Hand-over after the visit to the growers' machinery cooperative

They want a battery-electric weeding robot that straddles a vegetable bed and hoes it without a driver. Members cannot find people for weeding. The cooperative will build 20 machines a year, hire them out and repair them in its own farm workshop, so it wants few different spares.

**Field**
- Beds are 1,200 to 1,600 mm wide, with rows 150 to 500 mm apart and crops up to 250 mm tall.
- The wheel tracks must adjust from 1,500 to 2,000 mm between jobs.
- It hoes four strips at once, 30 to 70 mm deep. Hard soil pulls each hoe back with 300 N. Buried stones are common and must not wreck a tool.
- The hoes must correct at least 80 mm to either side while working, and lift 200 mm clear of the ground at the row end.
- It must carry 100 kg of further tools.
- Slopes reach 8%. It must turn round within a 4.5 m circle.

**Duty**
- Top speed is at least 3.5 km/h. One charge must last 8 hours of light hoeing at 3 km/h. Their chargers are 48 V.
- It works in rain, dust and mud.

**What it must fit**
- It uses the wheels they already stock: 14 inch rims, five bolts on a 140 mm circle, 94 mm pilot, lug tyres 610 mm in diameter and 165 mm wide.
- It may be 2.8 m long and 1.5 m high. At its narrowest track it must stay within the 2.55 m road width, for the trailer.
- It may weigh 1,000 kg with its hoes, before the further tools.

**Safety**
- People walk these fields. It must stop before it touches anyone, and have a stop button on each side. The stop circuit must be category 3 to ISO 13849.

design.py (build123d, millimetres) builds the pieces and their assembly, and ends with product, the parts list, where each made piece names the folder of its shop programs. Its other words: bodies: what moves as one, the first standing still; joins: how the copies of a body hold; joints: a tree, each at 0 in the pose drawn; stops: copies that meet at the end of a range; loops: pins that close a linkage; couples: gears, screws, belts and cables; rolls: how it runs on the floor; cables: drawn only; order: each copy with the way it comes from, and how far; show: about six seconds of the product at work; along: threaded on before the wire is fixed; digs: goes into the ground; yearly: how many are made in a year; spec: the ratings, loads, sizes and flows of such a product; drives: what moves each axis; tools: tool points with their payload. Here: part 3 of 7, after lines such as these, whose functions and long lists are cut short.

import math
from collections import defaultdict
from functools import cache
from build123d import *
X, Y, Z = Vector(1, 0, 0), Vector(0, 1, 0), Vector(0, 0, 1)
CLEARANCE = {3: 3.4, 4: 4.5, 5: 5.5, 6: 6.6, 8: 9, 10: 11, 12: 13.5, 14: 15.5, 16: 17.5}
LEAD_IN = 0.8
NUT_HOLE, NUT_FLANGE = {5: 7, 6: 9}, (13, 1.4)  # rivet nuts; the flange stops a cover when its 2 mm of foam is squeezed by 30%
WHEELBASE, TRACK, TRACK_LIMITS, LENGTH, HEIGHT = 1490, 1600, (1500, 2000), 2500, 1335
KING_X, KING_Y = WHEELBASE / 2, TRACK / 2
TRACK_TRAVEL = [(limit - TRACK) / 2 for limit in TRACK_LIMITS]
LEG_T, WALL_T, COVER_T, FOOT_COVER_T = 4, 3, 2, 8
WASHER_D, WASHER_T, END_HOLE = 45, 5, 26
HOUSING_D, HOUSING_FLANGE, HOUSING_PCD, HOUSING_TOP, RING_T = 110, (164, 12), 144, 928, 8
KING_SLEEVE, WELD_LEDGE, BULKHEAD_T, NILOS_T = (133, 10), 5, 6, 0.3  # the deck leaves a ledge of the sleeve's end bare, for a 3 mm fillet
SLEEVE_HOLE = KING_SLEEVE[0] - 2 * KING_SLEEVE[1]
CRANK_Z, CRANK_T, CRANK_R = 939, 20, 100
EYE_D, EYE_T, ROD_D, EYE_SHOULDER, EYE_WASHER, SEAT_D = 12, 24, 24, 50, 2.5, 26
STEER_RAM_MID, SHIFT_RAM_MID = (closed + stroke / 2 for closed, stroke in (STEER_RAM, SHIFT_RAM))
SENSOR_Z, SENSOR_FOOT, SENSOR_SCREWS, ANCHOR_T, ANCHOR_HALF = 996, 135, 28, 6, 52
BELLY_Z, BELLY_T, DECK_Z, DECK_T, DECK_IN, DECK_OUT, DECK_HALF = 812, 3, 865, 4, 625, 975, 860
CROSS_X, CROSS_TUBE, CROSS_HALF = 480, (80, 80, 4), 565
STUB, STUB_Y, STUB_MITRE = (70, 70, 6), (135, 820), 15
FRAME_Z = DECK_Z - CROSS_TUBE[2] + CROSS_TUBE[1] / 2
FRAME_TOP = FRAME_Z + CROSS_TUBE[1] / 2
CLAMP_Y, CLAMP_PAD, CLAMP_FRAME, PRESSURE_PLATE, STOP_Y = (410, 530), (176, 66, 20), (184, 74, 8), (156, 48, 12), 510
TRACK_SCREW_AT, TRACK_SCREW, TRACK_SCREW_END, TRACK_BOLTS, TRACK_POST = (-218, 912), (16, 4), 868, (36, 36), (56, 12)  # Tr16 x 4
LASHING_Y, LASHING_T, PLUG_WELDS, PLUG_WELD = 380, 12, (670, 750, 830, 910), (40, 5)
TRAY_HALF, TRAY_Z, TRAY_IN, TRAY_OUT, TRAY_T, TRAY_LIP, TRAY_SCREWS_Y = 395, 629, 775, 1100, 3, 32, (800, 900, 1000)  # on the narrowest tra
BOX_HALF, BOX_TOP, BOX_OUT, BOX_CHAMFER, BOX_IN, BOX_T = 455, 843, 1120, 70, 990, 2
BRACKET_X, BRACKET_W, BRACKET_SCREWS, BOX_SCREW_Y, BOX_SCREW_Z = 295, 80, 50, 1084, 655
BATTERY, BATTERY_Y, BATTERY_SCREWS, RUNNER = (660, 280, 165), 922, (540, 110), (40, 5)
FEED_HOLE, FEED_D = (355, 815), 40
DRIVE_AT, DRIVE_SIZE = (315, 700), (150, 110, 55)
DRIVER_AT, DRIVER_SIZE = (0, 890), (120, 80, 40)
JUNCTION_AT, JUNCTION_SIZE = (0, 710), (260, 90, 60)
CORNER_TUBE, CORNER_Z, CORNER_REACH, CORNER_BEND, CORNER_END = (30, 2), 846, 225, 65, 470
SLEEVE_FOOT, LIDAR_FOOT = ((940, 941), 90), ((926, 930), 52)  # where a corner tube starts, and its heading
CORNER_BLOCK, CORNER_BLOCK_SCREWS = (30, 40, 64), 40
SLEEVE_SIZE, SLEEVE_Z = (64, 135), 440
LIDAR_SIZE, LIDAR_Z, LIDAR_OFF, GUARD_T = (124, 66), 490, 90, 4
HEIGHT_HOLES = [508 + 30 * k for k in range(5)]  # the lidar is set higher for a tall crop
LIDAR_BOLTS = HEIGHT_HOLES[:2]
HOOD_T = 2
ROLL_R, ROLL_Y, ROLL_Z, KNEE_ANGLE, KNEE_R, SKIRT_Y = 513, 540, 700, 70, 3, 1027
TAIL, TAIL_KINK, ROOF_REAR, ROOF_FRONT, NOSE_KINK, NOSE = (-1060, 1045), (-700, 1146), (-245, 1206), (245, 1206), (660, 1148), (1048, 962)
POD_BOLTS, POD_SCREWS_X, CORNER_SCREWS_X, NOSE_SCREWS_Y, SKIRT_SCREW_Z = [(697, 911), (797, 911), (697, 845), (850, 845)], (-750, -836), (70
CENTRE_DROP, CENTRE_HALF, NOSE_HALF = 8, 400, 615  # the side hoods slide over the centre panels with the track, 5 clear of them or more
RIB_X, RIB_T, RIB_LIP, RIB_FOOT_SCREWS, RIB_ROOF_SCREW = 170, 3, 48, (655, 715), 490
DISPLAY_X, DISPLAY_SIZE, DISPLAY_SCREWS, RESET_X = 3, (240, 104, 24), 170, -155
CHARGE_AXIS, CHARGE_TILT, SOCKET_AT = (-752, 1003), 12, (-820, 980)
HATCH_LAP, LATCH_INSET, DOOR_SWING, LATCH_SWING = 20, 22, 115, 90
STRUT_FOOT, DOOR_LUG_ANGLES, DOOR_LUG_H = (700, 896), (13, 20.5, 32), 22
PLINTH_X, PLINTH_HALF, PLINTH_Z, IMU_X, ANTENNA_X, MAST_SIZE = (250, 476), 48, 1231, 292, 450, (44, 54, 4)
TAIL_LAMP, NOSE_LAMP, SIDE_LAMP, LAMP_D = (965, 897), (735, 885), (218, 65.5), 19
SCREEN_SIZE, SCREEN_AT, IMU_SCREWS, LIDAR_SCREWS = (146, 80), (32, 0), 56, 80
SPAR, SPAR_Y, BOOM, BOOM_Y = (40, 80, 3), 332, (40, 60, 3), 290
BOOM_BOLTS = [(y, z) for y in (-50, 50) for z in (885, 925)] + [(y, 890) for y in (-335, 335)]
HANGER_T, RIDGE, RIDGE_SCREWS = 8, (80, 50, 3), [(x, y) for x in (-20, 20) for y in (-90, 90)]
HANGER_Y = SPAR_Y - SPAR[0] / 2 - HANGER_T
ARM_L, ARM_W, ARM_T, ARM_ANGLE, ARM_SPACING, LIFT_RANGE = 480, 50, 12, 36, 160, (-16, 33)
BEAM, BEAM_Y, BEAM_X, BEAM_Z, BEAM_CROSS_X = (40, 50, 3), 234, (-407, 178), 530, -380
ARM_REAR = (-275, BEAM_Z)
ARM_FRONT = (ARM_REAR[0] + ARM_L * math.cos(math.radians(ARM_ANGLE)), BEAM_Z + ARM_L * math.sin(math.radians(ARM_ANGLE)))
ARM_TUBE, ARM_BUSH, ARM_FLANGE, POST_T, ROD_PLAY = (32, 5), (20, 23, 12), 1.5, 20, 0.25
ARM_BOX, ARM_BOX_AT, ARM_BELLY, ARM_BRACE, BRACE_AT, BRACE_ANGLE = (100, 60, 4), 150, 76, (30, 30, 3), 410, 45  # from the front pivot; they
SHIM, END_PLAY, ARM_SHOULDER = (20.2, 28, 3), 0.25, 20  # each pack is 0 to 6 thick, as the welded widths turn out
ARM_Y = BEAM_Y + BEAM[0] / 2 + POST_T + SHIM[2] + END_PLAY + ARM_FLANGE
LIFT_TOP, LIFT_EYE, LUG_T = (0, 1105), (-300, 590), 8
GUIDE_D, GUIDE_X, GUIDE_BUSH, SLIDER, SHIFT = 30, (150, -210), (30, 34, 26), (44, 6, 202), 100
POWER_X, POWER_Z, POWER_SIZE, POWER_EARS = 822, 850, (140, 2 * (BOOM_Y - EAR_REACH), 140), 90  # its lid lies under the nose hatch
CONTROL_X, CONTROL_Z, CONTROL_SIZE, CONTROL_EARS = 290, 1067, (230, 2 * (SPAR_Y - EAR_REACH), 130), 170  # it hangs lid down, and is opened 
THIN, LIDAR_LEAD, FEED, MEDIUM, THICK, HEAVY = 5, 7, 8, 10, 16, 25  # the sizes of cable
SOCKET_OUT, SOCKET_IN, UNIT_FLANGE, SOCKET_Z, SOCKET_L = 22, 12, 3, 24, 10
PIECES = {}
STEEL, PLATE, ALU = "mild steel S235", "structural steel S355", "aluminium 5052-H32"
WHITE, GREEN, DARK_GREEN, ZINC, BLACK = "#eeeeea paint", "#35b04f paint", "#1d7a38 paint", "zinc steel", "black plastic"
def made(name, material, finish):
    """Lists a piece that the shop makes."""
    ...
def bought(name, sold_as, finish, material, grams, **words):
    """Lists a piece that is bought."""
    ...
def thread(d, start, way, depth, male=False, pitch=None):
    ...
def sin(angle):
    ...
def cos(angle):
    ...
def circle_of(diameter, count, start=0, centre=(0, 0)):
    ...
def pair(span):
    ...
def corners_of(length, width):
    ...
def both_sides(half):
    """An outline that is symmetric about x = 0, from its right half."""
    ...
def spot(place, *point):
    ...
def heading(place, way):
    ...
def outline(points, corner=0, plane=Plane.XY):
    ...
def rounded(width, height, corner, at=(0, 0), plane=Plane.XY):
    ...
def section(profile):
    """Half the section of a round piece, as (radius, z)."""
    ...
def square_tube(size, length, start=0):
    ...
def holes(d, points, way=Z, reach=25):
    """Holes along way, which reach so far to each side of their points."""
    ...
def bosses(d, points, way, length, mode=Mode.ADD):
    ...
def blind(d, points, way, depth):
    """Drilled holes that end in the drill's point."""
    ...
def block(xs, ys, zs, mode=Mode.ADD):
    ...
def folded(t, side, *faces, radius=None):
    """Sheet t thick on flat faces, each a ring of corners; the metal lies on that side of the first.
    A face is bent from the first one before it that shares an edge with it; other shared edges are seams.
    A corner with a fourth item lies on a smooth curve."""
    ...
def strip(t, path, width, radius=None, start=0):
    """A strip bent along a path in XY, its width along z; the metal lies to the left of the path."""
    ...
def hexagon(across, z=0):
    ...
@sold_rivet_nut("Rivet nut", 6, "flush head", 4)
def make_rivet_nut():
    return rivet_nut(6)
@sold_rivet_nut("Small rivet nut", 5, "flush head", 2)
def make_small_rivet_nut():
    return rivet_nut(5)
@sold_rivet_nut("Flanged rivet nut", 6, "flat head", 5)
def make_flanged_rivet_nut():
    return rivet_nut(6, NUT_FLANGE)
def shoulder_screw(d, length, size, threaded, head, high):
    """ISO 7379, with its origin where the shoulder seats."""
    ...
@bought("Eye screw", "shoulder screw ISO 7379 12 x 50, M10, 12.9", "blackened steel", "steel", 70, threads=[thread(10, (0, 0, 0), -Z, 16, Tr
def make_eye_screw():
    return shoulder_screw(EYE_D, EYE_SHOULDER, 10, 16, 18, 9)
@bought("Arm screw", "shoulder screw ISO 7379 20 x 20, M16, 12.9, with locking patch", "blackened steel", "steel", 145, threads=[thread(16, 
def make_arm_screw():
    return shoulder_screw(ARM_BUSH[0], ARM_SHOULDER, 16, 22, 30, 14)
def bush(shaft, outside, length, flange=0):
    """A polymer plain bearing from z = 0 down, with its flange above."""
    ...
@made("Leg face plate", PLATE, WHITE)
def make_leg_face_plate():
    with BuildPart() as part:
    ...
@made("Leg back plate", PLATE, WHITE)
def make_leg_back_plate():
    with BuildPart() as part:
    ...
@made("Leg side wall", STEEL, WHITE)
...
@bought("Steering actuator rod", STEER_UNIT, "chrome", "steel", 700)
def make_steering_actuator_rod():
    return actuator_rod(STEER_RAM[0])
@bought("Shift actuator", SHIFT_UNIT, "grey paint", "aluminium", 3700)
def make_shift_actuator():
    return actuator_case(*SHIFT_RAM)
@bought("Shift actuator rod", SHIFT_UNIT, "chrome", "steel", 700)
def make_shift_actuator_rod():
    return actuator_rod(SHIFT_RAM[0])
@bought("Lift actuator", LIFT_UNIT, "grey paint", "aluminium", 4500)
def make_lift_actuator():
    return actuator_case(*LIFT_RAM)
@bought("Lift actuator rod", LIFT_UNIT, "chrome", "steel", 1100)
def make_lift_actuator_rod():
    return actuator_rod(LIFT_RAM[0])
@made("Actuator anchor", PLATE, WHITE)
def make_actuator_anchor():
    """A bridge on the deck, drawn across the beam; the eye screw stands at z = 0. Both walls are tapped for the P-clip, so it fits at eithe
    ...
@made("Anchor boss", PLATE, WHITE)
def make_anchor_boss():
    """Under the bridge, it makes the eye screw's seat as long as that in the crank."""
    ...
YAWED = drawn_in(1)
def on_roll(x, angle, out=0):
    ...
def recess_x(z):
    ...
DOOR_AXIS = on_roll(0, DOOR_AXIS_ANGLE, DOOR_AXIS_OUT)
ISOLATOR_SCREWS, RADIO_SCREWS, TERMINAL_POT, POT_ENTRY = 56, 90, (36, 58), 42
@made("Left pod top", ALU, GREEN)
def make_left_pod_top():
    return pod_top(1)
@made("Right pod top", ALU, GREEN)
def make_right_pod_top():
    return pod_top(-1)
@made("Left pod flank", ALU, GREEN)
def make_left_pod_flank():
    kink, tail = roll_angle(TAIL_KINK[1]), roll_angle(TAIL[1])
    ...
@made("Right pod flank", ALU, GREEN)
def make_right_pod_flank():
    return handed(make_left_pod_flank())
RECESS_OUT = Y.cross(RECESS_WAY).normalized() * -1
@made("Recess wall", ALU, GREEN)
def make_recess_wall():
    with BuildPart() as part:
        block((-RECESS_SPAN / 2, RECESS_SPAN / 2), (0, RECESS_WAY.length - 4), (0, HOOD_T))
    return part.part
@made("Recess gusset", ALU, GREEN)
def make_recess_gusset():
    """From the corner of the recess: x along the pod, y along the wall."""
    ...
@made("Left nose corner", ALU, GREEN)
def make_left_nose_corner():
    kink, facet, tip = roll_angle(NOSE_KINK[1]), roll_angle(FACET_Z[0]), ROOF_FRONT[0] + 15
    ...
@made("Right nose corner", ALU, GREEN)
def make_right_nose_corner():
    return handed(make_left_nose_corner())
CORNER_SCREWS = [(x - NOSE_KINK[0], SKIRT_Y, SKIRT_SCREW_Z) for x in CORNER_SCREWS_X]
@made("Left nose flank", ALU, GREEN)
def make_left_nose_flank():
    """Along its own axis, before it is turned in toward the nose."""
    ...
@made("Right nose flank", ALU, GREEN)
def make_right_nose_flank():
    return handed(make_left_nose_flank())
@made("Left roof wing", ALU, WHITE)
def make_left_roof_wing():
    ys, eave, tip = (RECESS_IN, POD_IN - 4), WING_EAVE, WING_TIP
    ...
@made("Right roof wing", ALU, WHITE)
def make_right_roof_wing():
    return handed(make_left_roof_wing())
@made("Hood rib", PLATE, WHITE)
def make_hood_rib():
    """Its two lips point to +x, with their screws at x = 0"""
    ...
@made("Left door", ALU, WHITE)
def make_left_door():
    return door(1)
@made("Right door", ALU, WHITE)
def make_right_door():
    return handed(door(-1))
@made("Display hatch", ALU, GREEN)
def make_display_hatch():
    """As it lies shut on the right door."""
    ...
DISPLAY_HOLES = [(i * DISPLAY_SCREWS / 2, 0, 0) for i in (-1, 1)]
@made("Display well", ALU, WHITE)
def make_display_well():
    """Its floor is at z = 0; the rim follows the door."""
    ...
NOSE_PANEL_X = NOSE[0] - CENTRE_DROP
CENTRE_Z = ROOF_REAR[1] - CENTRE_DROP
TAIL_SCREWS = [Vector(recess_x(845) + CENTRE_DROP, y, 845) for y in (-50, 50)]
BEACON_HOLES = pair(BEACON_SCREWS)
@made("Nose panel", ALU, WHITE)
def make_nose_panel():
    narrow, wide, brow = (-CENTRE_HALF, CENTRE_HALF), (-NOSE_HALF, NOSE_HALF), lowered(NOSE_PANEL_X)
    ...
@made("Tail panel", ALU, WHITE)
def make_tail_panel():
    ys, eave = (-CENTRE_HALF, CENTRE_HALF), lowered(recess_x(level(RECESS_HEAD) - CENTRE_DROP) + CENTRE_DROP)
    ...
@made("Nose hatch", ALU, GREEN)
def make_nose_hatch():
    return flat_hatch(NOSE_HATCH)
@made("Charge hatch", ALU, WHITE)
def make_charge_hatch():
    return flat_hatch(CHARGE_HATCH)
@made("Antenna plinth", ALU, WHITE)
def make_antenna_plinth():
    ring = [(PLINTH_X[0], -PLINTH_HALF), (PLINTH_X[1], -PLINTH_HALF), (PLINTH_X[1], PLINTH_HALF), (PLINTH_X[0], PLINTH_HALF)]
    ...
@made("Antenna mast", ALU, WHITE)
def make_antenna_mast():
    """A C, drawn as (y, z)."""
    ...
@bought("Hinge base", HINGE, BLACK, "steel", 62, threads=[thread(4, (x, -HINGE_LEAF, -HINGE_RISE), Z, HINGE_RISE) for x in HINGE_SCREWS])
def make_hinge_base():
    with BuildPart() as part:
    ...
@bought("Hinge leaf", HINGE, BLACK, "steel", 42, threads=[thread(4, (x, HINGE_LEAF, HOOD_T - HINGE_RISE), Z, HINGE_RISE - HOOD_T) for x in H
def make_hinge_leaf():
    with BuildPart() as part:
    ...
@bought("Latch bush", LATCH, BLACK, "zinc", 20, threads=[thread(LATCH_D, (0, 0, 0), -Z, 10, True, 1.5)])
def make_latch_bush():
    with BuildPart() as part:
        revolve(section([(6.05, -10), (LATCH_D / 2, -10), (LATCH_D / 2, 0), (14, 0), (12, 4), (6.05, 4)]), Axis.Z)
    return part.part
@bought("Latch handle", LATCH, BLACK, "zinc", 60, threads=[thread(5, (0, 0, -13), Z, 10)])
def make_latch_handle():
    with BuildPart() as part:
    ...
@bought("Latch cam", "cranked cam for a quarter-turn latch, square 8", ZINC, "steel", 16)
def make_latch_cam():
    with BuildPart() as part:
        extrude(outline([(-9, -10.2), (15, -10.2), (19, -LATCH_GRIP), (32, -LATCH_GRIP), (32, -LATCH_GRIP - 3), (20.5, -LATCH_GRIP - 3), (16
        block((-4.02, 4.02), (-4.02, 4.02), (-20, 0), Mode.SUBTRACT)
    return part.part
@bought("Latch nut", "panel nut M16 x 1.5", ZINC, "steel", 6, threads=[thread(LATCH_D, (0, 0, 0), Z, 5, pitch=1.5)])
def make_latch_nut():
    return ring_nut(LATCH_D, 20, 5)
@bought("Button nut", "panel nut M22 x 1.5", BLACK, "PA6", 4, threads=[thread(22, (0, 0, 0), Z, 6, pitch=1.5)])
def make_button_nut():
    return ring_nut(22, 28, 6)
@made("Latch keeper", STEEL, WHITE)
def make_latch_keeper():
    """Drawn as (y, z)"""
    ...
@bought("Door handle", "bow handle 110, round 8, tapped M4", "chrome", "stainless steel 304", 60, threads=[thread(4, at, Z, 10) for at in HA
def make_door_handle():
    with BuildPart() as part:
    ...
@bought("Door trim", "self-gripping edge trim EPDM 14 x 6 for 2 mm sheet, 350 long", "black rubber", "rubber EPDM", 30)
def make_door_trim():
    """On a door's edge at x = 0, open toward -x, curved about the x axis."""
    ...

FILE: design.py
def edge_trim(length):
    """On a sheet's edge along x, open toward +y; the sheet's middle is at z = 0."""
    with BuildPart() as part:
        with BuildSketch(Plane.YZ):
            with Locations((3, 0)):
                RectangleRounded(10, 5, 1.2)
            with Locations((6, 0)):
                Rectangle(12, HOOD_T - 0.5, mode=Mode.SUBTRACT)
        extrude(amount=length / 2, both=True)
    return part.part


TRIM_LENGTHS = {"Roof trim": 480, "Slope trim": 410}


@bought("Roof trim", "self-gripping edge trim EPDM 10 x 5 for 2 mm sheet, 480 long", "black rubber", "rubber EPDM", 28)
def make_roof_trim():
    return edge_trim(TRIM_LENGTHS["Roof trim"])


@bought("Slope trim", "self-gripping edge trim EPDM 10 x 5 for 2 mm sheet, 410 long", "black rubber", "rubber EPDM", 24)
def make_slope_trim():
    return edge_trim(TRIM_LENGTHS["Slope trim"])


# The door's gas spring, in the plane of a rib's web
STRUT_X, STRUT_EYE, STRUT_SHOULDER, DOOR_LUG_T = RIB_X - RIB_LIP / 2 + RIB_T, (8, 16, 24.5), 25, 4
STRUT_LOW, STRUT_HIGH = Vector(STRUT_X, *STRUT_FOOT), on_roll(STRUT_X, DOOR_LUG_ANGLES[1], -DOOR_LUG_H)
STRUT_SHUT = (STRUT_HIGH - STRUT_LOW).length
STRUT_STROKE = (DOOR_AXIS + (STRUT_HIGH - DOOR_AXIS).rotate(Axis.X, DOOR_SWING) - STRUT_LOW).length - STRUT_SHUT
STRUT = f"gas spring 200 N with friction stop, tube 18, rod 8, stroke {STRUT_STROKE:.0f}, bushed eyes 8"
PISTON_AT, PISTON_L = 22, 10


@bought("Door strut", STRUT, "black paint", "steel", 190)
def make_door_strut():
    """Along x from its eye."""
    with BuildPart() as part:
        Cylinder(STRUT_EYE[1] / 2, STRUT_EYE[2])
        bosses(10, [(0, 0, 0)], X, 14)
        bosses(18, [(12, 0, 0)], X, PISTON_AT + PISTON_L + STRUT_STROKE + 4)
        bosses(15.1, [(PISTON_AT - 5, 0, 0)], X, STRUT_STROKE + PISTON_L + 5, Mode.SUBTRACT)
        bosses(8.1, [(PISTON_AT, 0, 0)], X, STRUT_SHUT, Mode.SUBTRACT)
        holes(STRUT_EYE[0] + 0.05, [(0, 0)])
    return part.part


@bought("Door strut rod", STRUT, "chrome", "steel", 110)
def make_door_strut_rod():
    """Back along -x from its eye."""
    with BuildPart() as part:
        Cylinder(STRUT_EYE[1] / 2, STRUT_EYE[2])
        bosses(8, [(0, 0, 0)], -X, STRUT_SHUT - PISTON_AT)
        bosses(15, [(PISTON_AT - STRUT_SHUT, 0, 0)], X, PISTON_L)
        holes(STRUT_EYE[0] + 0.05, [(0, 0)])
    return part.part


@bought("Strut screw", "shoulder screw ISO 7379 8 x 25, M6, 12.9", "blackened steel", "steel", 18, threads=[thread(6, (0, 0, 0), -Z, 11, True)])
def make_strut_screw():
    return shoulder_screw(STRUT_EYE[0], STRUT_SHOULDER, 6, 11, 13, 6)


@made("Door lug", ALU, WHITE)
def make_door_lug():
    """Drawn as (y, z); its back follows the door, and stiffens it."""
    first, eye, last = DOOR_LUG_ANGLES
    at = lambda angle, depth=0: tuple(on_roll(0, angle, -depth))[1:]
    with BuildPart() as part:
        with BuildSketch():
            with BuildLine():
                ThreePointArc(at(first), at(eye), at(last))
                Polyline(at(last), at(last, 10), at(eye + 1.5, DOOR_LUG_H + 12), at(eye - 1.5, DOOR_LUG_H + 12), at(first, 10), at(first))
            make_face()
        extrude(amount=DOOR_LUG_T)
        holes(6.2, [at(eye, DOOR_LUG_H)])
    return part.part


STOP_PLUG = (0, 0, -42)

@bought("Stop button", "emergency stop button 22 mm, two NC contacts 24 V 2 A, IP67, M12 plug", "#c0281e plastic", "PA6", 60, threads=[thread(22, (0, 0, 0), -Z, 14, True, 1.5)])
def make_stop_button():
    with BuildPart() as part:
        revolve(section([(0, STOP_PLUG[2]), (6, STOP_PLUG[2]), (6, -30), (10, -30), (10, -14), (11, -14), (11, 0), (14, 0), (14, 14), (11, 16), (11, 20), (16, 22), (17, 32), (13, 37), (0, 39)]), Axis.Z)
    return part.part


@bought("Reset key", "key switch 22 mm, three positions: reset (spring return, one NO), run, recover (stays, two NO), 24 V 2 A, IP67, M12 plug", "chrome", "zinc", 70, threads=[thread(22, (0, 0, 0), -Z, 14, True, 1.5)])
def make_reset_key():
    with BuildPart() as part:
        revolve(section([(0, STOP_PLUG[2]), (6, STOP_PLUG[2]), (6, -30), (10, -30), (10, -14), (11, -14), (11, 0), (15, 0), (15, 5), (10, 7), (10, 12), (0, 12)]), Axis.Z)
        extrude(rounded(20, 22, 6, (0, 21), Plane.YZ), 1.5, both=True)
    return part.part


LAMP_PLUG = (0, 0, -22)


def rubber_neck(d, wall):
    """It is 3% larger than its hole, and its lip snaps out behind the wall."""
    return [(d / 2 - 1, -wall - 3), (d / 2 + 1, -wall - 0.2), (1.03 * d / 2, -wall - 0.2), (1.03 * d / 2, 0)]


@bought("Marker lamp", "LED marker lamp 12 V 0.5 W in a push-in rubber body, hole 19", "#f4f1e6 plastic", "rubber EPDM", 15)
def make_marker_lamp():
    with BuildPart() as part:
        revolve(section([(0, LAMP_PLUG[2]), (5, LAMP_PLUG[2]), *rubber_neck(LAMP_D, HOOD_T), (15, 0), (15, 6), (12, 13), (6, 16), (0, 17)]), Axis.Z)
    return part.part


@bought("Display", "touch display 7 inch with keypad, 12 V 8 W, IP66, brass inserts", "#30343c plastic", "PC", 850, threads=[thread(5, at, Z, 10) for at in DISPLAY_HOLES])
def make_display():
    with BuildPart() as part:
        extrude(rounded(*DISPLAY_SIZE[:2], 14), DISPLAY_SIZE[2])
        chamfer(part.edges().group_by(Axis.Z)[-1], 4)
        extrude(rounded(*SCREEN_SIZE, 3, SCREEN_AT, Plane.XY.offset(DISPLAY_SIZE[2])), -2, mode=Mode.SUBTRACT)
        bosses(22, [(-80, 14, DISPLAY_SIZE[2])], Z, 6)
        bosses(11, [(x, -22, DISPLAY_SIZE[2]) for x in (-96, -78, -60)], Z, 2)
        bosses(14, [(0, 0, 0)], -Z, 14)
        bosses(5, DISPLAY_HOLES, Z, 10, Mode.SUBTRACT)
    return part.part


@bought("Display glass", PIECES["Display"]["bought"], "#8794ad paint", "glass", 50)
def make_display_glass():
    with BuildPart() as part:
        extrude(rounded(*SCREEN_SIZE, 3, SCREEN_AT, Plane.XY.offset(DISPLAY_SIZE[2])), -2)
    return part.part


REMOTE = "cordless radio remote control, rechargeable, with stop button, three-position enabling switch and belt clip"


@bought("Remote control", REMOTE, BLACK, "ABS", 220)
def make_remote_control():
    """Its clip hangs over a sheet's edge at the origin."""
    with BuildPart() as part:
        extrude(rounded(50, 112, 10, (0, -4), Plane.XY.offset(-HOOD_T - 4)), -24)
        block((-12, 12), (0, 3), (-HOOD_T - 5, 2.2))
        block((-12, 12), (-20, 3), (0.2, 2.2))
        block((-12, 12), (-20, 3), (-HOOD_T - 5, -HOOD_T - 0.5))
        bosses(10, [(x, y, -HOOD_T - 28) for x in (-11, 11) for y in (-40, -22, -4)], -Z, 1.5)
        extrude(rounded(34, 12, 4, (-20, -HOOD_T - 16), Plane.YZ.offset(25)), 3)  # enabling switch
    return part.part


@bought("Remote button", REMOTE, "#c0281e plastic", "ABS", 10)
def make_remote_button():
    with BuildPart() as part:
        bosses(24, [(0, 34, -HOOD_T - 28)], -Z, 12)
    return part.part


BEACON = "LED beacon 12 V 10 W, amber, brass inserts"


@bought("Beacon base", BEACON, BLACK, "PC", 250, threads=[thread(5, at, Z, 10) for at in BEACON_HOLES])
def make_beacon_base():
    with BuildPart() as part:
        revolve(section([(0, -12), (5, -12), (5, 0), (70, 0), (70, 12), (60, 28), (0, 28)]), Axis.Z)
        bosses(5, BEACON_HOLES, Z, 10, Mode.SUBTRACT)
    return part.part


@bought("Beacon lens", BEACON, "#f07a14 plastic", "PC", 150)
def make_beacon_lens():
    with BuildPart() as part:
        revolve(section([(0, 28), (59, 28), (57, 104), (0, 110)]), Axis.Z)
        fillet(part.edges().filter_by(GeomType.CIRCLE).sort_by(Axis.Z)[-1], 20)
    return part.part


ANTENNA = "combined RTK GNSS and 4G antenna 150, 5/8-11 metal mount, two TNC plugs"
ANTENNA_H = HEIGHT - PLINTH_Z - MAST_SIZE[1]
ANTENNA_PLUGS = [(-56, y, 4) for y in (14, -14)]


@bought("Antenna dish", ANTENNA, "#f08a1e plastic", "ASA", 280, threads=[thread(15.875, (0, 0, 0), Z, 20, pitch=2.309)])
def make_antenna_dish():
    with BuildPart() as part:
        revolve(section([(15.875 / 2, 0), (28, 0), (52, 8), (70, 22), (73, 28), (0, 28), (0, 20), (15.875 / 2, 20)]), Axis.Z)
        bosses(12, ANTENNA_PLUGS, Z, 16)
    return part.part


@bought("Antenna dome", ANTENNA, "#c9c9cc plastic", "ASA", 120)
def make_antenna_dome():
    with BuildPart() as part:
        revolve(section([(0, 28), (75, 28), (75, ANTENNA_H - 4), (0, ANTENNA_H)]), Axis.Z)
        fillet(part.edges().filter_by(GeomType.CIRCLE).sort_by(Axis.Z)[-1], 13)
    return part.part


@bought("Antenna bolt", "hexagon bolt 5/8-11 UNC x 7/8", "steel", "stainless steel 304", 65, threads=[thread(15.875, (0, 0, 0), -Z, 22.2, True, 2.309)])
def make_antenna_bolt():
    with BuildPart() as part:
        extrude(hexagon(23.8), 10)
        bosses(15.875, [(0, 0, 0)], -Z, 22.2)
    return part.part


def wall_unit(width, height, depth, corner, screws, plug):
    """A sealed unit that is screwed on from behind, where its plug passes the wall."""
    extrude(rounded(width, height, corner), depth)
    bosses(plug, [(0, 0, 0)], -Z, 14)
    bosses(5, pair(screws), Z, 10, Mode.SUBTRACT)


@bought("Inertial unit", "inertial measurement unit 12 V 2 W, CAN, IP67", WHITE, "aluminium", 450, threads=[thread(5, at, Z, 10) for at in pair(IMU_SCREWS)])
def make_inertial_unit():
    with BuildPart() as part:
        wall_unit(90, 92, 54, 5, IMU_SCREWS, 12)
    return part.part


@bought("Radio receiver", "safety radio receiver 24 V 3 W with whip aerial, two relay channels each for stop and enabling, brass inserts", "#f0b814 plastic", "PA6", 600, threads=[thread(5, at, Z, 10) for at in pair(RADIO_SCREWS)])
def make_radio_receiver():
    with BuildPart() as part:
        wall_unit(125, 135, 52, 24, RADIO_SCREWS, 12)
        chamfer(part.edges().group_by(Axis.Z)[-1], 10)
        bosses(11, [(-10, 60, 14)], Y, 30)
        bosses(5, [(-10, 60, 14)], Y, 138)
    return part.part


def terminal_pot(way):
    """Behind the wall; a heavy lead plugs into its side."""
    bosses(TERMINAL_POT[0], [(0, 0, 0)], -Z, TERMINAL_POT[1])
    bosses(HEAVY + 1, [way * 10 - Z * POT_ENTRY], way, TERMINAL_POT[0], Mode.SUBTRACT)


ISOLATOR = "battery isolator switch 48 V 250 A, IP65, with detents, keyed socket and brass inserts"


@bought("Isolator", ISOLATOR, BLACK, "PA6", 330, threads=[thread(5, at, Z, 10) for at in pair(ISOLATOR_SCREWS)])
def make_isolator():
    with BuildPart() as part:
        wall_unit(68, 68, 26, 10, ISOLATOR_SCREWS, 20)
        terminal_pot(X)
        bosses(16.1, [(0, 0, 26)], -Z, 16, Mode.SUBTRACT)
        bosses(20.2, [(0, 0, 9.9)], Z, 4.2, Mode.SUBTRACT)
    return part.part


@bought("Isolator knob", ISOLATOR, "#c0281e plastic", "PA6", 30)
def make_isolator_knob():
    with BuildPart() as part:
        revolve(section([(0, 10), (10, 10), (10, 14), (8, 14), (8, 26.1), (22, 26.1), (22, 36), (0, 36)]), Axis.Z)
        extrude(rounded(64, 14, 6, plane=Plane.XY.offset(36)), 18)
    return part.part


@bought("Charge socket", "charging socket 48 V 50 A, touch-proof, with two pilot contacts, keyed socket, flange and brass inserts", "#2d5fae plastic", "PA6", 180, threads=[thread(5, at, Z, 10) for at in pair(ISOLATOR_SCREWS)])
def make_charge_socket():
    with BuildPart() as part:
        wall_unit(68, 68, 12, 10, ISOLATOR_SCREWS, 20)
        terminal_pot(-X)
        bosses(42, [(0, 0, 12)], Z, 24)
        bosses(9, [(x, 0, 36) for x in (-10, 10)], -Z, 20, Mode.SUBTRACT)
    return part.part


SOCKET_Y = 675


@made("Socket bracket", STEEL, WHITE)
def make_socket_bracket():
    """Drawn as (y, z) from the deck"""
    high = SOCKET_AT[1] - DECK_Z
    with BuildPart() as part:
        add(strip(WALL_T, [(0, high + 38), (0, 0), (25, 0)], 76, start=-38))
        holes(CLEARANCE[5], [(0, high, x) for x, _, _ in pair(ISOLATOR_SCREWS)], X, 5)
        holes(TERMINAL_POT[0] + 1, [(0, high, 0)], X, 5)
    return part.part


# ---- Side beam, as on the left; the right one is turned half round
def unit_place(at, z=0):
    """A unit stands at (x, y), and may be turned by a third item."""
    return Pos(*at[:2], z) * Rot(0, 0, sum(at[2:]))


def unit_holes(size, at=(0, 0)):
    return [tuple(spot(unit_place(at), hole))[:2] for hole in pair(size[0] - 14)]


DECK_UNITS = [("Junction box", JUNCTION_SIZE, JUNCTION_AT), ("Actuator driver", DRIVER_SIZE, DRIVER_AT), *[("Traction drive", DRIVE_SIZE, at) for at in both_sides([DRIVE_AT])]]
TRAY_SCREWS = [(i * (TRAY_HALF + 18), y) for i in (-1, 1) for y in TRAY_SCREWS_Y]
FOOT_SCREWS, WELD_NUT_PILOT, WELD_NUT_H = [(-CORNER_BLOCK[0] / 2, y, 0) for y, _, _ in pair(CORNER_BLOCK_SCREWS)], 12.4, 8
DECK_NUTS = [(i * KING_X + x, KING_Y - SENSOR_FOOT) for i in (-1, 1) for x, _, _ in SENSOR_HOLES] + [(i * RIB_X, y) for i in (-1, 1) for y in RIB_FOOT_SCREWS]
UNIT_NUTS = [hole for _, size, at in DECK_UNITS for hole in unit_holes(size, at)]
STUB_WALLS = [CROSS_X + i * (STUB[0] - BULKHEAD_T) / 2 for i in (-1, 1)]
DECK_ROOM = DECK_Z - DECK_T - BELLY_Z - BELLY_T
P_CLIP_AT = Vector(KING_X - STEER_RAM_MID, KING_Y + CRANK_R + ANCHOR_HALF, DECK_Z + SOCKET_Z)


def corner_foot(end, side):
    """Where a corner tube starts, x along it: the lidars are at the front left and the rear right."""
    (x, y), angle = LIDAR_FOOT if end == side else SLEEVE_FOOT
    return Pos(end * x, side * y, 0) * Rot(0, 0, math.degrees(math.atan2(side * sin(angle), end * cos(angle))))


@made("Deck", STEEL, WHITE)
def make_deck():
    low = BELLY_Z + BELLY_T
    with BuildPart() as part:
        add(Plane.YZ * strip(DECK_T, [(DECK_OUT, low), (DECK_OUT, DECK_Z), (DECK_IN, DECK_Z), (DECK_IN, low)], 2 * DECK_HALF, start=-DECK_HALF))
        with Locations((0, 0, DECK_Z)):
            holes(SLEEVE_HOLE + 2 * WELD_LEDGE, [(i * KING_X, KING_Y) for i in (-1, 1)], reach=6)
            holes(CLEARANCE[8], [at for i in (-1, 1) for at in circle_of(HOUSING_PCD, 6, 0, (i * KING_X, KING_Y))], reach=6)
            holes(FEED_D, both_sides([FEED_HOLE]), reach=6)
            holes(NUT_HOLE[6], DECK_NUTS, reach=6)
            holes(NUT_HOLE[5], UNIT_NUTS, reach=6)
        with BuildSketch(Plane.XY.offset(DECK_Z)):  # the bulkheads under the stubs are plug-welded through these
            with Locations(*[(i * x, y) for i in (-1, 1) for x in STUB_WALLS for y in PLUG_WELDS]):
                SlotOverall(*PLUG_WELD, rotation=90)
        extrude(amount=-DECK_T, mode=Mode.SUBTRACT)
    return part.part


@made("Bulkhead", STEEL, WHITE)
def make_bulkhead():
    """It shuts the beam's end, or stands under a wall of a track stub"""
    with BuildPart() as part:
        extrude(rounded(DECK_OUT - DECK_IN - 2 * DECK_T - 0.4, DECK_ROOM, DECK_T + 1), BULKHEAD_T / 2, both=True)
    return part.part


@made("Kingpin sleeve", PLATE, WHITE)
def make_kingpin_sleeve():
    """It leads the leg's moment into both the deck and the belly plate"""
    with BuildPart() as part:
        bosses(KING_SLEEVE[0], [(0, 0, 0)], Z, DECK_ROOM)
        holes(SLEEVE_HOLE, [(0, 0)], reach=DECK_ROOM)
    return part.part


@made("Kingpin plate", PLATE, WHITE)
def make_kingpin_plate():
    """About the kingpin. Its shelf takes either corner tube, and it is turned over for the other end"""
    with BuildPart() as part:
        extrude(outline([(-88, -50), (-50, -88), (50, -88), (231, 95), (231, 148), (30, 148), (-88, 45)], 10), RING_T)
        holes(HOUSING_D + 0.4, [(0, 0)])
        holes(8, circle_of(HOUSING_PCD, 6))
        holes(CLEARANCE[8], [spot(Pos(x - KING_X, y - KING_Y) * Rot(0, 0, angle), at) for (x, y), angle in (SLEEVE_FOOT, LIDAR_FOOT) for at in FOOT_SCREWS])
    return part.part

def belly(side):
    """It closes the deck to a box, and its flanges carry the hood."""
    rear, skirt, nose = [(TAIL[0], 660), (TAIL[0], 890)], [(-870, SKIRT_Y), (-720, SKIRT_Y)], [(NOSE[0], 882), (NOSE[0], 692)]
    cheek = [tuple(spot(YAWED, x, SKIRT_Y, 0))[:2] for x in (CORNER_SCREWS[0][0] - 20, CORNER_SCREWS[1][0] + 20)]
    ring = [(-1020, DECK_IN), *rear, (-1000, 985), (-890, 985), *skirt, (-700, 1000), (-680, 1020), (660, 1020), (675, 995), *cheek, (905, 955), (976, 948), (1000, 900), *nose, (1000, 680), (990, DECK_IN)]
    flanges = [[(*a, BELLY_Z), (*b, BELLY_Z), (*b, top), (*a, top)] for (a, b), top in ((rear, 935), (skirt, 855), (cheek, 855), (nose, 855))]
    with BuildPart() as part:
        add(folded(BELLY_T, Z, [(*corner, BELLY_Z) for corner in ring], *flanges))
        holes(WELD_NUT_PILOT + 0.1, [(TAIL[0], y, z) for y, z in POD_BOLTS], X, 5)
        holes(NUT_HOLE[6], [(x, SKIRT_Y, SKIRT_SCREW_Z) for x in POD_SCREWS_X], Y, 5)
        holes(NUT_HOLE[6], [spot(YAWED, at) for at in CORNER_SCREWS], heading(YAWED, Y), 5)
        holes(NUT_HOLE[6], [(NOSE[0], y, SKIRT_SCREW_Z) for y in NOSE_SCREWS_Y], X, 5)
        holes(SLEEVE_HOLE, [(i * KING_X, KING_Y, BELLY_Z) for i in (-1, 1)])
        holes(FEED_D, [(*at, BELLY_Z) for at in both_sides([FEED_HOLE])])
        holes(NUT_HOLE[6], [(*at, BELLY_Z) for at in TRAY_SCREWS])
        if side < 0:
            mirror(about=Plane.XZ, mode=Mode.REPLACE)
    return part.part


@bought("Weld nut", "weld nut DIN 929 M10, unplated", "steel", "steel", 9, threads=[thread(10, (0, 0, -1), Z, WELD_NUT_H + 1)])
def make_weld_nut():
    with BuildPart() as part:
        extrude(hexagon(17), WELD_NUT_H)
        bosses(WELD_NUT_PILOT, [(0, 0, 0)], -Z, 1)
        holes(10, [(0, 0)])
    return part.part


@made("Left belly plate", STEEL, WHITE)
def make_left_belly_plate():
    return belly(1)


@made("Right belly plate", STEEL, WHITE)
def make_right_belly_plate():
    return belly(-1)


STOP_SLOT = [STOP_Y - travel - STUB_Y[0] for travel in reversed(TRACK_TRAVEL)]
STUB_SLOT = (STOP_SLOT[1] - STOP_SLOT[0] + 10, 13)


@made("Track stub", PLATE, WHITE)
def make_track_stub():
    """From its inner end, which is mitred both ways so that one corner finds the cross tube first; a screw in the slot ends the track's travel"""
    slope = math.tan(math.radians(STUB_MITRE))
    with BuildPart() as part:
        square_tube(STUB, STUB_Y[1] - STUB_Y[0] + STUB[0], -STUB[0])
        split(bisect_by=Plane(origin=(0, 0, 0), z_dir=(-slope, -slope, 1)))
        with BuildSketch(Plane.YZ.offset(STUB[0] / 2)):
            with Locations((0, sum(STOP_SLOT) / 2)):
                SlotOverall(*STUB_SLOT, rotation=90)
        extrude(amount=-STUB[2] - 1, mode=Mode.SUBTRACT)
    return part.part


BOX_SCREWS = [i * BRACKET_X + x for i in (-1, 1) for x, _, _ in pair(BRACKET_SCREWS)]


@made("Battery tray", STEEL, WHITE)
def make_battery_tray():
    """Nothing stands on its floor, so the battery slides straight out once the side box is off."""
    top, out = BELLY_Z - TRAY_T, SKIRT_Y - 15
    faces = [[(-TRAY_HALF, TRAY_IN, TRAY_Z), (TRAY_HALF, TRAY_IN, TRAY_Z), (TRAY_HALF, TRAY_OUT, TRAY_Z), (-TRAY_HALF, TRAY_OUT, TRAY_Z)]]
    for x, lip in ((i * TRAY_HALF, i * (TRAY_HALF + TRAY_LIP)) for i in (-1, 1)):
        faces.append([(x, TRAY_IN, TRAY_Z), (x, TRAY_OUT, TRAY_Z), (x, TRAY_OUT, top - 60), (x, out, top), (x, TRAY_IN, top)])
        faces.append([(x, TRAY_IN + 5, top), (x, out, top), (lip, out, top), (lip, TRAY_IN + 5, top)])
    faces.append([(-TRAY_HALF, TRAY_IN, TRAY_Z), (TRAY_HALF, TRAY_IN, TRAY_Z), (TRAY_HALF, TRAY_IN, top - 4), (-TRAY_HALF, TRAY_IN, top - 4)])
    with BuildPart() as part:
        add(folded(TRAY_T, Z, *faces))
        holes(CLEARANCE[6], [(*at, top) for at in TRAY_SCREWS], reach=5)
        holes(CLEARANCE[8], [(x, BATTERY_Y + y, TRAY_Z) for x, y in corners_of(*BATTERY_SCREWS)], reach=5)
        holes(CLEARANCE[6], [(x, BOX_SCREW_Y, TRAY_Z) for x in BOX_SCREWS], reach=5)
    return part.part


@made("Side box", STEEL, GREEN)
def make_side_box():
    low, flat, knee, back, step = TRAY_Z - BOX_T, BOX_HALF - BOX_CHAMFER, BOX_OUT - BOX_CHAMFER, SKIRT_Y + HOOD_T + 2, BELLY_Z - 8
    faces = [[(-flat, BOX_OUT, low), (flat, BOX_OUT, low), (flat, BOX_OUT, BOX_TOP), (-flat, BOX_OUT, BOX_TOP)]]
    for z, y in ((BOX_TOP, back), (low, BOX_IN)):
        faces.append([(x, y, z) for x, y in both_sides([(flat, BOX_OUT), (BOX_HALF, knee), (BOX_HALF, y)])])
    for a, b in ((i * flat, i * BOX_HALF) for i in (-1, 1)):
        faces.append([(a, BOX_OUT, low), (b, knee, low), (b, knee, BOX_TOP), (a, BOX_OUT, BOX_TOP)])
        faces.append([(b, knee, low), (b, BOX_IN, low), (b, BOX_IN, step), (b, back, step), (b, back, BOX_TOP), (b, knee, BOX_TOP)])
    with BuildPart() as part:
        add(folded(BOX_T, -Y, faces[0], *faces[3:], *faces[1:3]))
        holes(CLEARANCE[6], [(x, BOX_SCREW_Y, low) for x in BOX_SCREWS], reach=5)
        holes(CLEARANCE[6], [(x, BOX_OUT, BOX_SCREW_Z) for x in BOX_SCREWS], Y, 5)
    return part.part


TRAY_FLOOR, BOX_FACE = TRAY_Z + TRAY_T, BOX_OUT - BOX_T


@made("Box bracket", STEEL, ZINC)
def make_box_bracket():
    """Drawn as (y, z). It stays on the side box, and lies on the tray's floor in front of the battery"""
    with BuildPart() as part:
        add(strip(WALL_T, [(BOX_SCREW_Y - 16, TRAY_FLOOR), (BOX_FACE, TRAY_FLOOR), (BOX_FACE, BOX_SCREW_Z + 16)], BRACKET_W, start=-BRACKET_W / 2))
        holes(NUT_HOLE[6], [(BOX_SCREW_Y, TRAY_FLOOR, x) for x, _, _ in pair(BRACKET_SCREWS)], Y, 5)
        holes(NUT_HOLE[6], [(BOX_FACE, BOX_SCREW_Z, x) for x, _, _ in pair(BRACKET_SCREWS)], X, 5)
    return part.part


PACK = "lithium iron phosphate battery 48 V 120 Ah with BMS, thermistors, 100 A fuse, two handles and HDPE runners, IP65"
BATTERY_HOLES, BATTERY_Z = [(x, y, 0) for x, y in corners_of(*BATTERY_SCREWS)], TRAY_FLOOR + RUNNER[1]
BATTERY_PLUG = (FEED_HOLE[0], FEED_HOLE[1] - BATTERY_Y, 50)


@bought("Battery", PACK, "#2c3038 paint", "steel", 52000, threads=[thread(8, at, Z, 16) for at in BATTERY_HOLES])
def make_battery():
    """Power leaves by the socket at one end and the BMS's data by the other; both look up."""
    (x, y, z), face = BATTERY_PLUG, BATTERY[1] / 2
    with BuildPart() as part:
        extrude(rounded(*BATTERY[:2], 10), BATTERY[2])
        for i in (-1, 1):
            block((i * BATTERY[0] / 2, i * (x + 24)), (y - 30, y + 30), (0, z - SOCKET_L))
            bosses(HEAVY + 6, [(i * x, y, z)], -Z, SOCKET_L)
            grip = Plane.XY.offset(BATTERY[2] / 2)
            extrude(rounded(144, 60, 16, (i * 130, face + 16), grip), 8, both=True)
            extrude(rounded(120, 34, 6, (i * 130, face + 17), grip), 8, both=True, mode=Mode.SUBTRACT)
        bosses(8, BATTERY_HOLES, Z, 16, Mode.SUBTRACT)
    return part.part


@bought("Battery runner", PACK, BLACK, "HDPE", 55)
def make_battery_runner():
    with BuildPart() as part:
        extrude(rounded(RUNNER[0], BATTERY[1] - 10, 8), -RUNNER[1])
        holes(CLEARANCE[8], [(0, y) for y, _, _ in pair(BATTERY_SCREWS[1])])
    return part.part


# ---- Corner tubes
@made("Corner foot", STEEL, WHITE)
def make_corner_foot():
    """A block under the kingpin plate's shelf; y is up"""
    with BuildPart() as part:
        Box(*CORNER_BLOCK)
        blind(8, [(0, CORNER_BLOCK[1] / 2, z) for z, _, _ in pair(CORNER_BLOCK_SCREWS)], -Y, 18)
    return part.part


TUBE_HOLES = [(CORNER_REACH + CORNER_TUBE[0] / 2, 0, z) for z in HEIGHT_HOLES]


@made("Corner tube", STEEL, WHITE)
def make_corner_tube():
    with BuildPart() as part:
        with BuildLine() as path:
            FilletPolyline((0, 0, CORNER_Z), (CORNER_REACH, 0, CORNER_Z), (CORNER_REACH, 0, CORNER_END), radius=CORNER_BEND)
        with BuildSketch(Plane.YZ.shift_origin((0, 0, CORNER_Z))):
            Circle(CORNER_TUBE[0] / 2)
            Circle(CORNER_TUBE[0] / 2 - CORNER_TUBE[1], mode=Mode.SUBTRACT)
        sweep(path=path.line)
        holes(NUT_HOLE[6], TUBE_HOLES, X, 5)
    return part.part


@bought("Tube cap", "ribbed tube plug 30", BLACK, "TPE", 4)
def make_tube_cap():
    """Its ribs are drawn as one skin, 3% larger than the bore"""
    r, bore = CORNER_TUBE[0] / 2, CORNER_TUBE[0] / 2 - CORNER_TUBE[1]
    with BuildPart() as part:
        revolve(section([(0, 0), (bore - 2, 0), (bore - 2, -12), (1.03 * bore, -12), (1.03 * bore, 0), (r, 0), (r - 1, 3), (0, 3)]), Axis.Z)
    return part.part


SLEEVE_PROFILE = [(SLEEVE_SIZE[0] / 2 - 2, 0), (SLEEVE_SIZE[0] / 2, 2), (SLEEVE_SIZE[0] / 2, SLEEVE_SIZE[1] - 2), (SLEEVE_SIZE[0] / 2 - 2, SLEEVE_SIZE[1])]
SLEEVE_BORE, SLEEVE_SCREW_Z = CORNER_TUBE[0] + 1, 98


@made("Corner sleeve", "aluminium 6061-T6", WHITE)
def make_corner_sleeve():
    with BuildPart() as part:
        revolve(section([(SLEEVE_BORE / 2, 0), *SLEEVE_PROFILE, (SLEEVE_BORE / 2, SLEEVE_SIZE[1])]), Axis.Z)
        bosses(6, [(0, 0, SLEEVE_SCREW_Z)], -X, 40, Mode.SUBTRACT)
    return part.part


LIDAR_WEB, LIDAR_GUARD_R, LIDAR_GUARD_H = CORNER_TUBE[0] / 2 - LIDAR_OFF, LIDAR_SIZE[0] / 2 + 10, LIDAR_SIZE[1] + GUARD_T + 2


def lidar_plan(thickness, mode=Mode.ADD):
    with BuildSketch() as plan:
        Circle(LIDAR_GUARD_R)
        with Locations((LIDAR_WEB / 2, 0)):
            Rectangle(-LIDAR_WEB, 70)
    extrude(plan.sketch, thickness, mode=mode)


@made("Lidar roof", STEEL, WHITE)
def make_lidar_roof():
    with BuildPart() as part:
        lidar_plan(WALL_T)
    return part.part


@made("Lidar guard", PLATE, WHITE)
def make_lidar_guard():
    """With its roof, a C round the lidar, whose axis is z."""
    reach = LIDAR_GUARD_R + 5
    with BuildPart() as part:
        add(Plane.XZ * strip(GUARD_T, [(LIDAR_WEB, LIDAR_GUARD_H), (LIDAR_WEB, 0), (reach, 0)], 2 * reach, start=-reach))
        lidar_plan(LIDAR_GUARD_H, Mode.INTERSECT)
        holes(CLEARANCE[6], [(LIDAR_WEB, 0, z - LIDAR_Z + GUARD_T) for z in LIDAR_BOLTS], X, 5)
        holes(CLEARANCE[5], pair(LIDAR_SCREWS), reach=5)
    return part.part


LIDAR = "safety lidar 270 degrees, 24 V 5 W, two OSSD outputs, two field-select inputs, Ethernet, IP67"
LIDAR_PLUG = (-42, -58, 13)


@bought("Lidar", LIDAR, "#9a9ea6 paint", "aluminium", 750, threads=[thread(5, at, Z, 10) for at in pair(LIDAR_SCREWS)])
def make_lidar():
    with BuildPart() as part:
        bosses(LIDAR_SIZE[0], [(0, 0, 0)], Z, 28)
        bosses(14, [LIDAR_PLUG], Y, 25)
        bosses(5, pair(LIDAR_SCREWS), Z, 10, Mode.SUBTRACT)
    return part.part


@bought("Lidar window", LIDAR, BLACK, "PC", 200)
def make_lidar_window():
    with BuildPart() as part:
        revolve(section([(0, 28), (LIDAR_SIZE[0] / 2 - 5, 28), (LIDAR_SIZE[0] / 2 - 1, LIDAR_SIZE[1]), (0, LIDAR_SIZE[1])]), Axis.Z)
    return part.part


# ---- Centre frame: tubes are drawn along z
CLAMP_MIDDLE, CLAMP_WINDOW, PAD_Z = sum(CLAMP_Y) / 2, (PRESSURE_PLATE[0] + 2, PRESSURE_PLATE[1] + 2, 8), FRAME_TOP + CLAMP_FRAME[2]


@made("Cross tube", PLATE, WHITE)
def make_cross_tube():
    """y is up, and +x faces the middle of the frame."""
    with BuildPart() as part:
        square_tube(CROSS_TUBE, 2 * CROSS_HALF, -CROSS_HALF)
        for i in (-1, 1):
            extrude(rounded(*CLAMP_WINDOW, plane=Plane(origin=(0, CROSS_TUBE[1] / 2, i * CLAMP_MIDDLE), x_dir=Z, z_dir=Y)), -CROSS_TUBE[2], mode=Mode.SUBTRACT)
        holes(WELD_NUT_PILOT + 0.1, [(CROSS_TUBE[0] / 2, 0, i * STOP_Y) for i in (-1, 1)], X, 6)
        holes(NUT_HOLE[5], [(0, CROSS_TUBE[1] / 2, y) for y, _ in unit_holes(DRIVER_SIZE)], Y, 6)
    return part.part


@made("Clamp frame", STEEL, WHITE)
def make_clamp_frame():
    """Round a window of the cross tube, it makes room for the pressure plate under the pad."""
    with BuildPart() as part:
        extrude(rounded(*CLAMP_FRAME[:2], 10), CLAMP_FRAME[2])
        extrude(rounded(*CLAMP_WINDOW), CLAMP_FRAME[2], mode=Mode.SUBTRACT)
    return part.part


@made("Pressure plate", PLATE, ZINC)
def make_pressure_plate():
    """It spreads the clamp bolts' force over most of the width of a stub, and hangs on a keeper screw when the stub is out."""
    with BuildPart() as part:
        extrude(rounded(*PRESSURE_PLATE[:2], CLAMP_WINDOW[2]), PRESSURE_PLATE[2])
        holes(8, [(0, 0)])
    return part.part


@made("Clamp pad", STEEL, WHITE)
def make_clamp_pad():
    with BuildPart() as part:
        extrude(rounded(*CLAMP_PAD[:2], 6), CLAMP_PAD[2])
        holes(16, pair(CLAMP_Y[1] - CLAMP_Y[0]))
        holes(CLEARANCE[8], [(0, 0)])
    return part.part


@made("Lashing eye", PLATE, WHITE)
def make_lashing_eye():
    """Under a cross tube, for towing and for tying down on a trailer."""
    with BuildPart() as part:
        with BuildSketch():
            Polygon(*both_sides([(55, 0), (27, -56)]), align=None)
            with Locations((0, -42)):
                Circle(30.5)
        extrude(amount=LASHING_T / 2, both=True)
        holes(32, [(0, -42)])
    return part.part


# The track screw and its parts are drawn along z from the spar's outer face
TRACK_UNIT = "lead screw Tr16 x 4, self-locking, with flanged bronze nut, flanged thrust bearing and hexagon 13"
SPAR_FACE, TRACK_FLANGE, TRACK_COLLAR = SPAR_Y + SPAR[0] / 2, (50, 8), (24, 8, 14)
TRACK_NUT_Y = DECK_IN - TRACK_POST[1]


def track_flange(length):
    extrude(rounded(TRACK_FLANGE[0], TRACK_FLANGE[0], 7), TRACK_FLANGE[1])
    bosses(32, [(0, 0, 0)], Z, length)
    holes(CLEARANCE[6], corners_of(*TRACK_BOLTS))
    holes(TRACK_SCREW[0] + 0.1, [(0, 0)], reach=length)


@bought("Track bearing", TRACK_UNIT, "blackened steel", "steel", 230)
def make_track_bearing():
    with BuildPart() as part:
        track_flange(24)
        bosses(TRACK_COLLAR[0] + 0.2, [(0, 0, TRACK_COLLAR[1] - 0.05)], Z, TRACK_COLLAR[2] - TRACK_COLLAR[1] + 0.1, Mode.SUBTRACT)
    return part.part


@bought("Track nut", TRACK_UNIT, "brass", "phosphor bronze", 280)
def make_track_nut():
    with BuildPart() as part:
        track_flange(32)
    return part.part


@bought("Track screw", TRACK_UNIT, "steel", "steel", 720)
def make_track_screw():
    length = TRACK_SCREW_END - SPAR_FACE
    with BuildPart() as part:
        bosses(TRACK_SCREW[0], [(0, 0, 2)], Z, length - 18)
        bosses(TRACK_COLLAR[0], [(0, 0, TRACK_COLLAR[1])], Z, TRACK_COLLAR[2] - TRACK_COLLAR[1])
        extrude(hexagon(13, length), -16)
    return part.part


@made("Track post", PLATE, WHITE)
def make_track_post():
    """On the deck's inner wall, about the track screw."""
    low, high = BELLY_Z + BELLY_T - TRACK_SCREW_AT[1], TRACK_POST[0] / 2
    with BuildPart() as part:
        extrude(rounded(TRACK_POST[0], high - low, 6, (0, (low + high) / 2)), TRACK_POST[1])
        holes(TRACK_SCREW[0] + 4, [(0, 0)])
        holes(6, corners_of(*TRACK_BOLTS))
    return part.part


SPAR_HALF = CROSS_X - CROSS_TUBE[0] / 2


@made("Spar", STEEL, WHITE)
def make_spar():
    """The track bearing's holes go through both walls, so that it serves either side."""
    with BuildPart() as part:
        square_tube(SPAR, 2 * SPAR_HALF, -SPAR_HALF)
        holes(NUT_HOLE[6], [(0, SPAR[1] / 2, CONTROL_X + x) for x, _, _ in pair(CONTROL_EARS)], Y, 6)
        holes(NUT_HOLE[6], [(0, TRACK_SCREW_AT[1] - FRAME_Z + z, TRACK_SCREW_AT[0] + x) for x, z in corners_of(*TRACK_BOLTS)], X)
    return part.part


BOOM_X, BOOM_TOP, BOOM_PLATE_T = CROSS_X + CROSS_TUBE[0] / 2, FRAME_TOP - 6, 8
BOOM_L, BOOM_Z = NOSE_PANEL_X - BOOM_PLATE_T - BOOM_X, BOOM_TOP - BOOM[1] / 2


@made("Nose boom", STEEL, WHITE)
def make_nose_boom():
    """The power case hangs between two of these."""
    with BuildPart() as part:
        square_tube(BOOM, BOOM_L)
        holes(NUT_HOLE[6], [(0, BOOM[1] / 2, POWER_X + x - BOOM_X) for x, _, _ in pair(POWER_EARS)], Y, 6)
    return part.part


@made("Boom plate", STEEL, WHITE)
def make_boom_plate():
    with BuildPart() as part:
        extrude(rounded(2 * BOOM_BOLTS[-1][0] + 30, BOOM[1] + 10, 6, (0, BOOM_Z)), BOOM_PLATE_T)
        for i in (-1, 1):
            extrude(rounded(180, 36, 17, (i * 165, BOOM_Z)), BOOM_PLATE_T, mode=Mode.SUBTRACT)
        holes(8, BOOM_BOLTS)
    return part.part


@made("Tail bracket", STEEL, WHITE)
def make_tail_bracket():
    top, low = FRAME_Z + 20, BELLY_Z + 15
    with BuildPart() as part:
        add(Plane.XZ * strip(WALL_T, [(-BOOM_X, top), *[(recess_x(z) + CENTRE_DROP, z) for z in (top, low)]], 150, start=-75))
        holes(NUT_HOLE[6], TAIL_SCREWS, RECESS_OUT, 5)
    return part.part


ARM_FRONTS = [(ARM_FRONT[0], ARM_FRONT[1] + k * ARM_SPACING) for k in (0, 1)]
ARM_REARS = [(ARM_REAR[0], ARM_REAR[1] + k * ARM_SPACING) for k in (0, 1)]
RIDGE_LOW = CENTRE_Z - RIDGE[1]


@made("Lift hanger", STEEL, WHITE)
def make_lift_hanger():
    (x, low), (_, high), spar_low, top = *ARM_FRONTS, FRAME_TOP - SPAR[1] + 8, CENTRE_Z - 1
    with BuildPart() as part:
        extrude(outline([(x - 35, low - 35), (x + 35, low - 35), (x + 55, spar_low), (x + 40, high + 25), (48, top), (-48, top), (-48, spar_low)], 10), HANGER_T)
        extrude(outline([(-12, FRAME_TOP + 20), (70, FRAME_TOP + 20), (20, 1120), (-12, 1120)], 10), HANGER_T, mode=Mode.SUBTRACT)
        holes(ARM_BUSH[0] + ROD_PLAY, ARM_FRONTS)
    return part.part


@made("Ridge tube", STEEL, WHITE)
def make_ridge_tube():
    with BuildPart() as part:
        square_tube(RIDGE, 2 * HANGER_Y, -HANGER_Y)
        holes(NUT_HOLE[6], [(x, RIDGE[1] / 2, y) for x, y in RIDGE_SCREWS], Y, 6)
    return part.part


def lug(shape, eye, radius=19):
    with BuildPart() as part:
        with BuildSketch():
            Polygon(*shape, align=None)
            with Locations(eye):
                Circle(radius)
        extrude(amount=LUG_T)
        holes(EYE_D + 0.2, [eye])
    return part.part


@made("Ridge lug", STEEL, WHITE)
def make_ridge_lug():
    return lug(both_sides([(18.5, LIFT_TOP[1] - 4), (30, RIDGE_LOW)]), LIFT_TOP)


# ---- Tool lift and side shift
@made("Lift arm", PLATE, WHITE)
def make_lift_arm():
    """From its front pivot back along -x; it is deepest where the arm box meets it."""
    reach = ARM_BOX[0] / 2 + 8
    edge = [(0, ARM_W / 2 + 5), (reach - ARM_BOX_AT, ARM_BELLY / 2), (-reach - ARM_BOX_AT, ARM_BELLY / 2), (100 - ARM_L, ARM_W / 2), (-ARM_L, ARM_W / 2)]
    with BuildPart() as part:
        with BuildSketch():
            Polygon(*edge, *[(x, -y) for x, y in reversed(edge)], align=None)
            Circle(edge[0][1])
            with Locations((-ARM_L, 0)):
                Circle(ARM_W / 2)
        extrude(amount=ARM_T / 2, both=True)
        holes(ARM_TUBE[0] + 0.3, [(0, 0)])
        holes(ARM_BUSH[1], [(-ARM_L, 0)])
    return part.part


@made("Arm box", PLATE, WHITE)
def make_arm_box():
    """Across the upper arms, it keeps the tools from rolling: 4 kN sideways on the shares twists it with 2.4 kNm, which is 56 MPa."""
    with BuildPart() as part:
        square_tube(ARM_BOX, 2 * ARM_Y, -ARM_Y)
    return part.part


BRACE_L = (BRACE_AT - ARM_BOX_AT - ARM_BOX[0] / 2) / cos(BRACE_ANGLE)


@made("Arm brace", PLATE, WHITE)
def make_arm_brace():
    """Mitred from an upper arm's tip to the arm box, it takes the side shift's thrust; the lift actuator passes between the two."""
    with BuildPart() as part:
        square_tube(ARM_BRACE, BRACE_L + 2 * ARM_BRACE[0], -ARM_BRACE[0])
        for z, way in ((0, 1), (BRACE_L, -1)):
            split(bisect_by=Plane(origin=(0, 0, z), z_dir=(-sin(BRACE_ANGLE), 0, way * cos(BRACE_ANGLE))))
    return part.part


ARM_SEAT = ARM_BUSH[2] + 3
ARM_TUBE_HALF = HANGER_Y - SHIM[2] - END_PLAY - ARM_FLANGE


@made("Torque tube", STEEL, WHITE)
def make_torque_tube():
    with BuildPart() as part:
        bosses(ARM_TUBE[0], [(0, 0, -ARM_TUBE_HALF)], Z, 2 * ARM_TUBE_HALF)
        holes(ARM_TUBE[0] - 2 * ARM_TUBE[1], [(0, 0)], reach=ARM_TUBE_HALF)
        holes(ARM_BUSH[1], [(0, 0, i * ARM_TUBE_HALF) for i in (-1, 1)], reach=ARM_SEAT)
    return part.part


@bought("Arm bush", "flanged polymer plain bearing 20 x 23 x 12", "dark grey plastic", "PA6", 4)
def make_arm_bush():
    return bush(*ARM_BUSH, ARM_FLANGE)


def shim_pack(bore, outside, thickness):
    with BuildPart() as part:
        bosses(outside, [(0, 0, 0)], Z, thickness)
        holes(bore, [(0, 0)])
    return part.part


@bought("Shim pack", "shim rings DIN 988 20 x 28, stacked to suit, 3 in all", "steel", "steel", 7)
def make_shim_pack():
    return shim_pack(*SHIM)


def shaft(d, half):
    with BuildPart() as part:
        bosses(d, [(0, 0, -half)], Z, 2 * half)
        for i in (-1, 1):
            blind(12, [(0, 0, i * half)], Z * -i, END_HOLE)
    return part.part


PIVOT_HALF, GUIDE_HALF = HANGER_Y + HANGER_T, BEAM_Y + BEAM[0] / 2


@made("Pivot shaft", "hardened shaft steel", "chrome")
def make_pivot_shaft():
    return shaft(ARM_BUSH[0], PIVOT_HALF)


@made("Guide rod", "hardened shaft steel", "chrome")
def make_guide_rod():
    return shaft(GUIDE_D, GUIDE_HALF)


@made("Lift beam", PLATE, DARK_GREEN)
def make_lift_beam():
    """z is the vehicle's x."""
    with BuildPart() as part:
        square_tube(BEAM, BEAM_X[1] - BEAM_X[0], BEAM_X[0])
        holes(GUIDE_D + ROD_PLAY, [(0, 0, x) for x in GUIDE_X], X)
        holes(CLEARANCE[16], [(0, 0, ARM_REAR[0])], X)
    return part.part


BEAM_TIE, TIE_HALF = (BEAM[1], BEAM[1], BEAM[2]), BEAM_Y - BEAM[0] / 2


@made("Lift tie", STEEL, DARK_GREEN)
def make_lift_tie():
    with BuildPart() as part:
        square_tube(BEAM_TIE, 2 * TIE_HALF, -TIE_HALF)
    return part.part


@made("Lift post", STEEL, DARK_GREEN)
def make_lift_post():
    (x, low), (_, high) = ARM_REARS
    with BuildPart() as part:
        extrude(outline([(x - 60, low - 18), (x + 36, low - 18), (x + 36, low + 30), (x + 24, high + 24), (x - 24, high + 24), (x - 60, low + 30)], 8), POST_T)
        holes(16, ARM_REARS)
    return part.part


@made("Lift lug", STEEL, DARK_GREEN)
def make_lift_lug():
    """It sits on the top and the front of the tie."""
    x, z, (ex, ez) = BEAM_CROSS_X + BEAM_TIE[0] / 2, BEAM_Z + BEAM_TIE[1] / 2, LIFT_EYE
    return lug([(x - 44, z), (x, z), (x, z - 44), (x + 14, z - 44), (ex + 16, ez - 10), (ex - 5, ez + 18), (x - 44, z + 14)], LIFT_EYE)


def clevis_pin_profile(grip):
    """Under the head at z = 0; the groove takes a DIN 6799 9 clip."""
    r, groove, head, high = EYE_D / 2 - 0.02, -grip - 0.3, 18, 4
    return [(r - 0.8, groove - 4.5), (r, groove - 3.7), (r, groove - 1.15), (4.5, groove - 1.15), (4.5, groove), (r, groove), (r, 0), (head / 2, 0), (head / 2, high - LEAD_IN), (head / 2 - LEAD_IN, high)]


EYE_GRIP = EYE_T + 1 + 2 * LUG_T
EYE_PIN, FORK_LUGS = clevis_pin_profile(EYE_GRIP), (EYE_GRIP / 2, LUG_T - EYE_GRIP / 2)
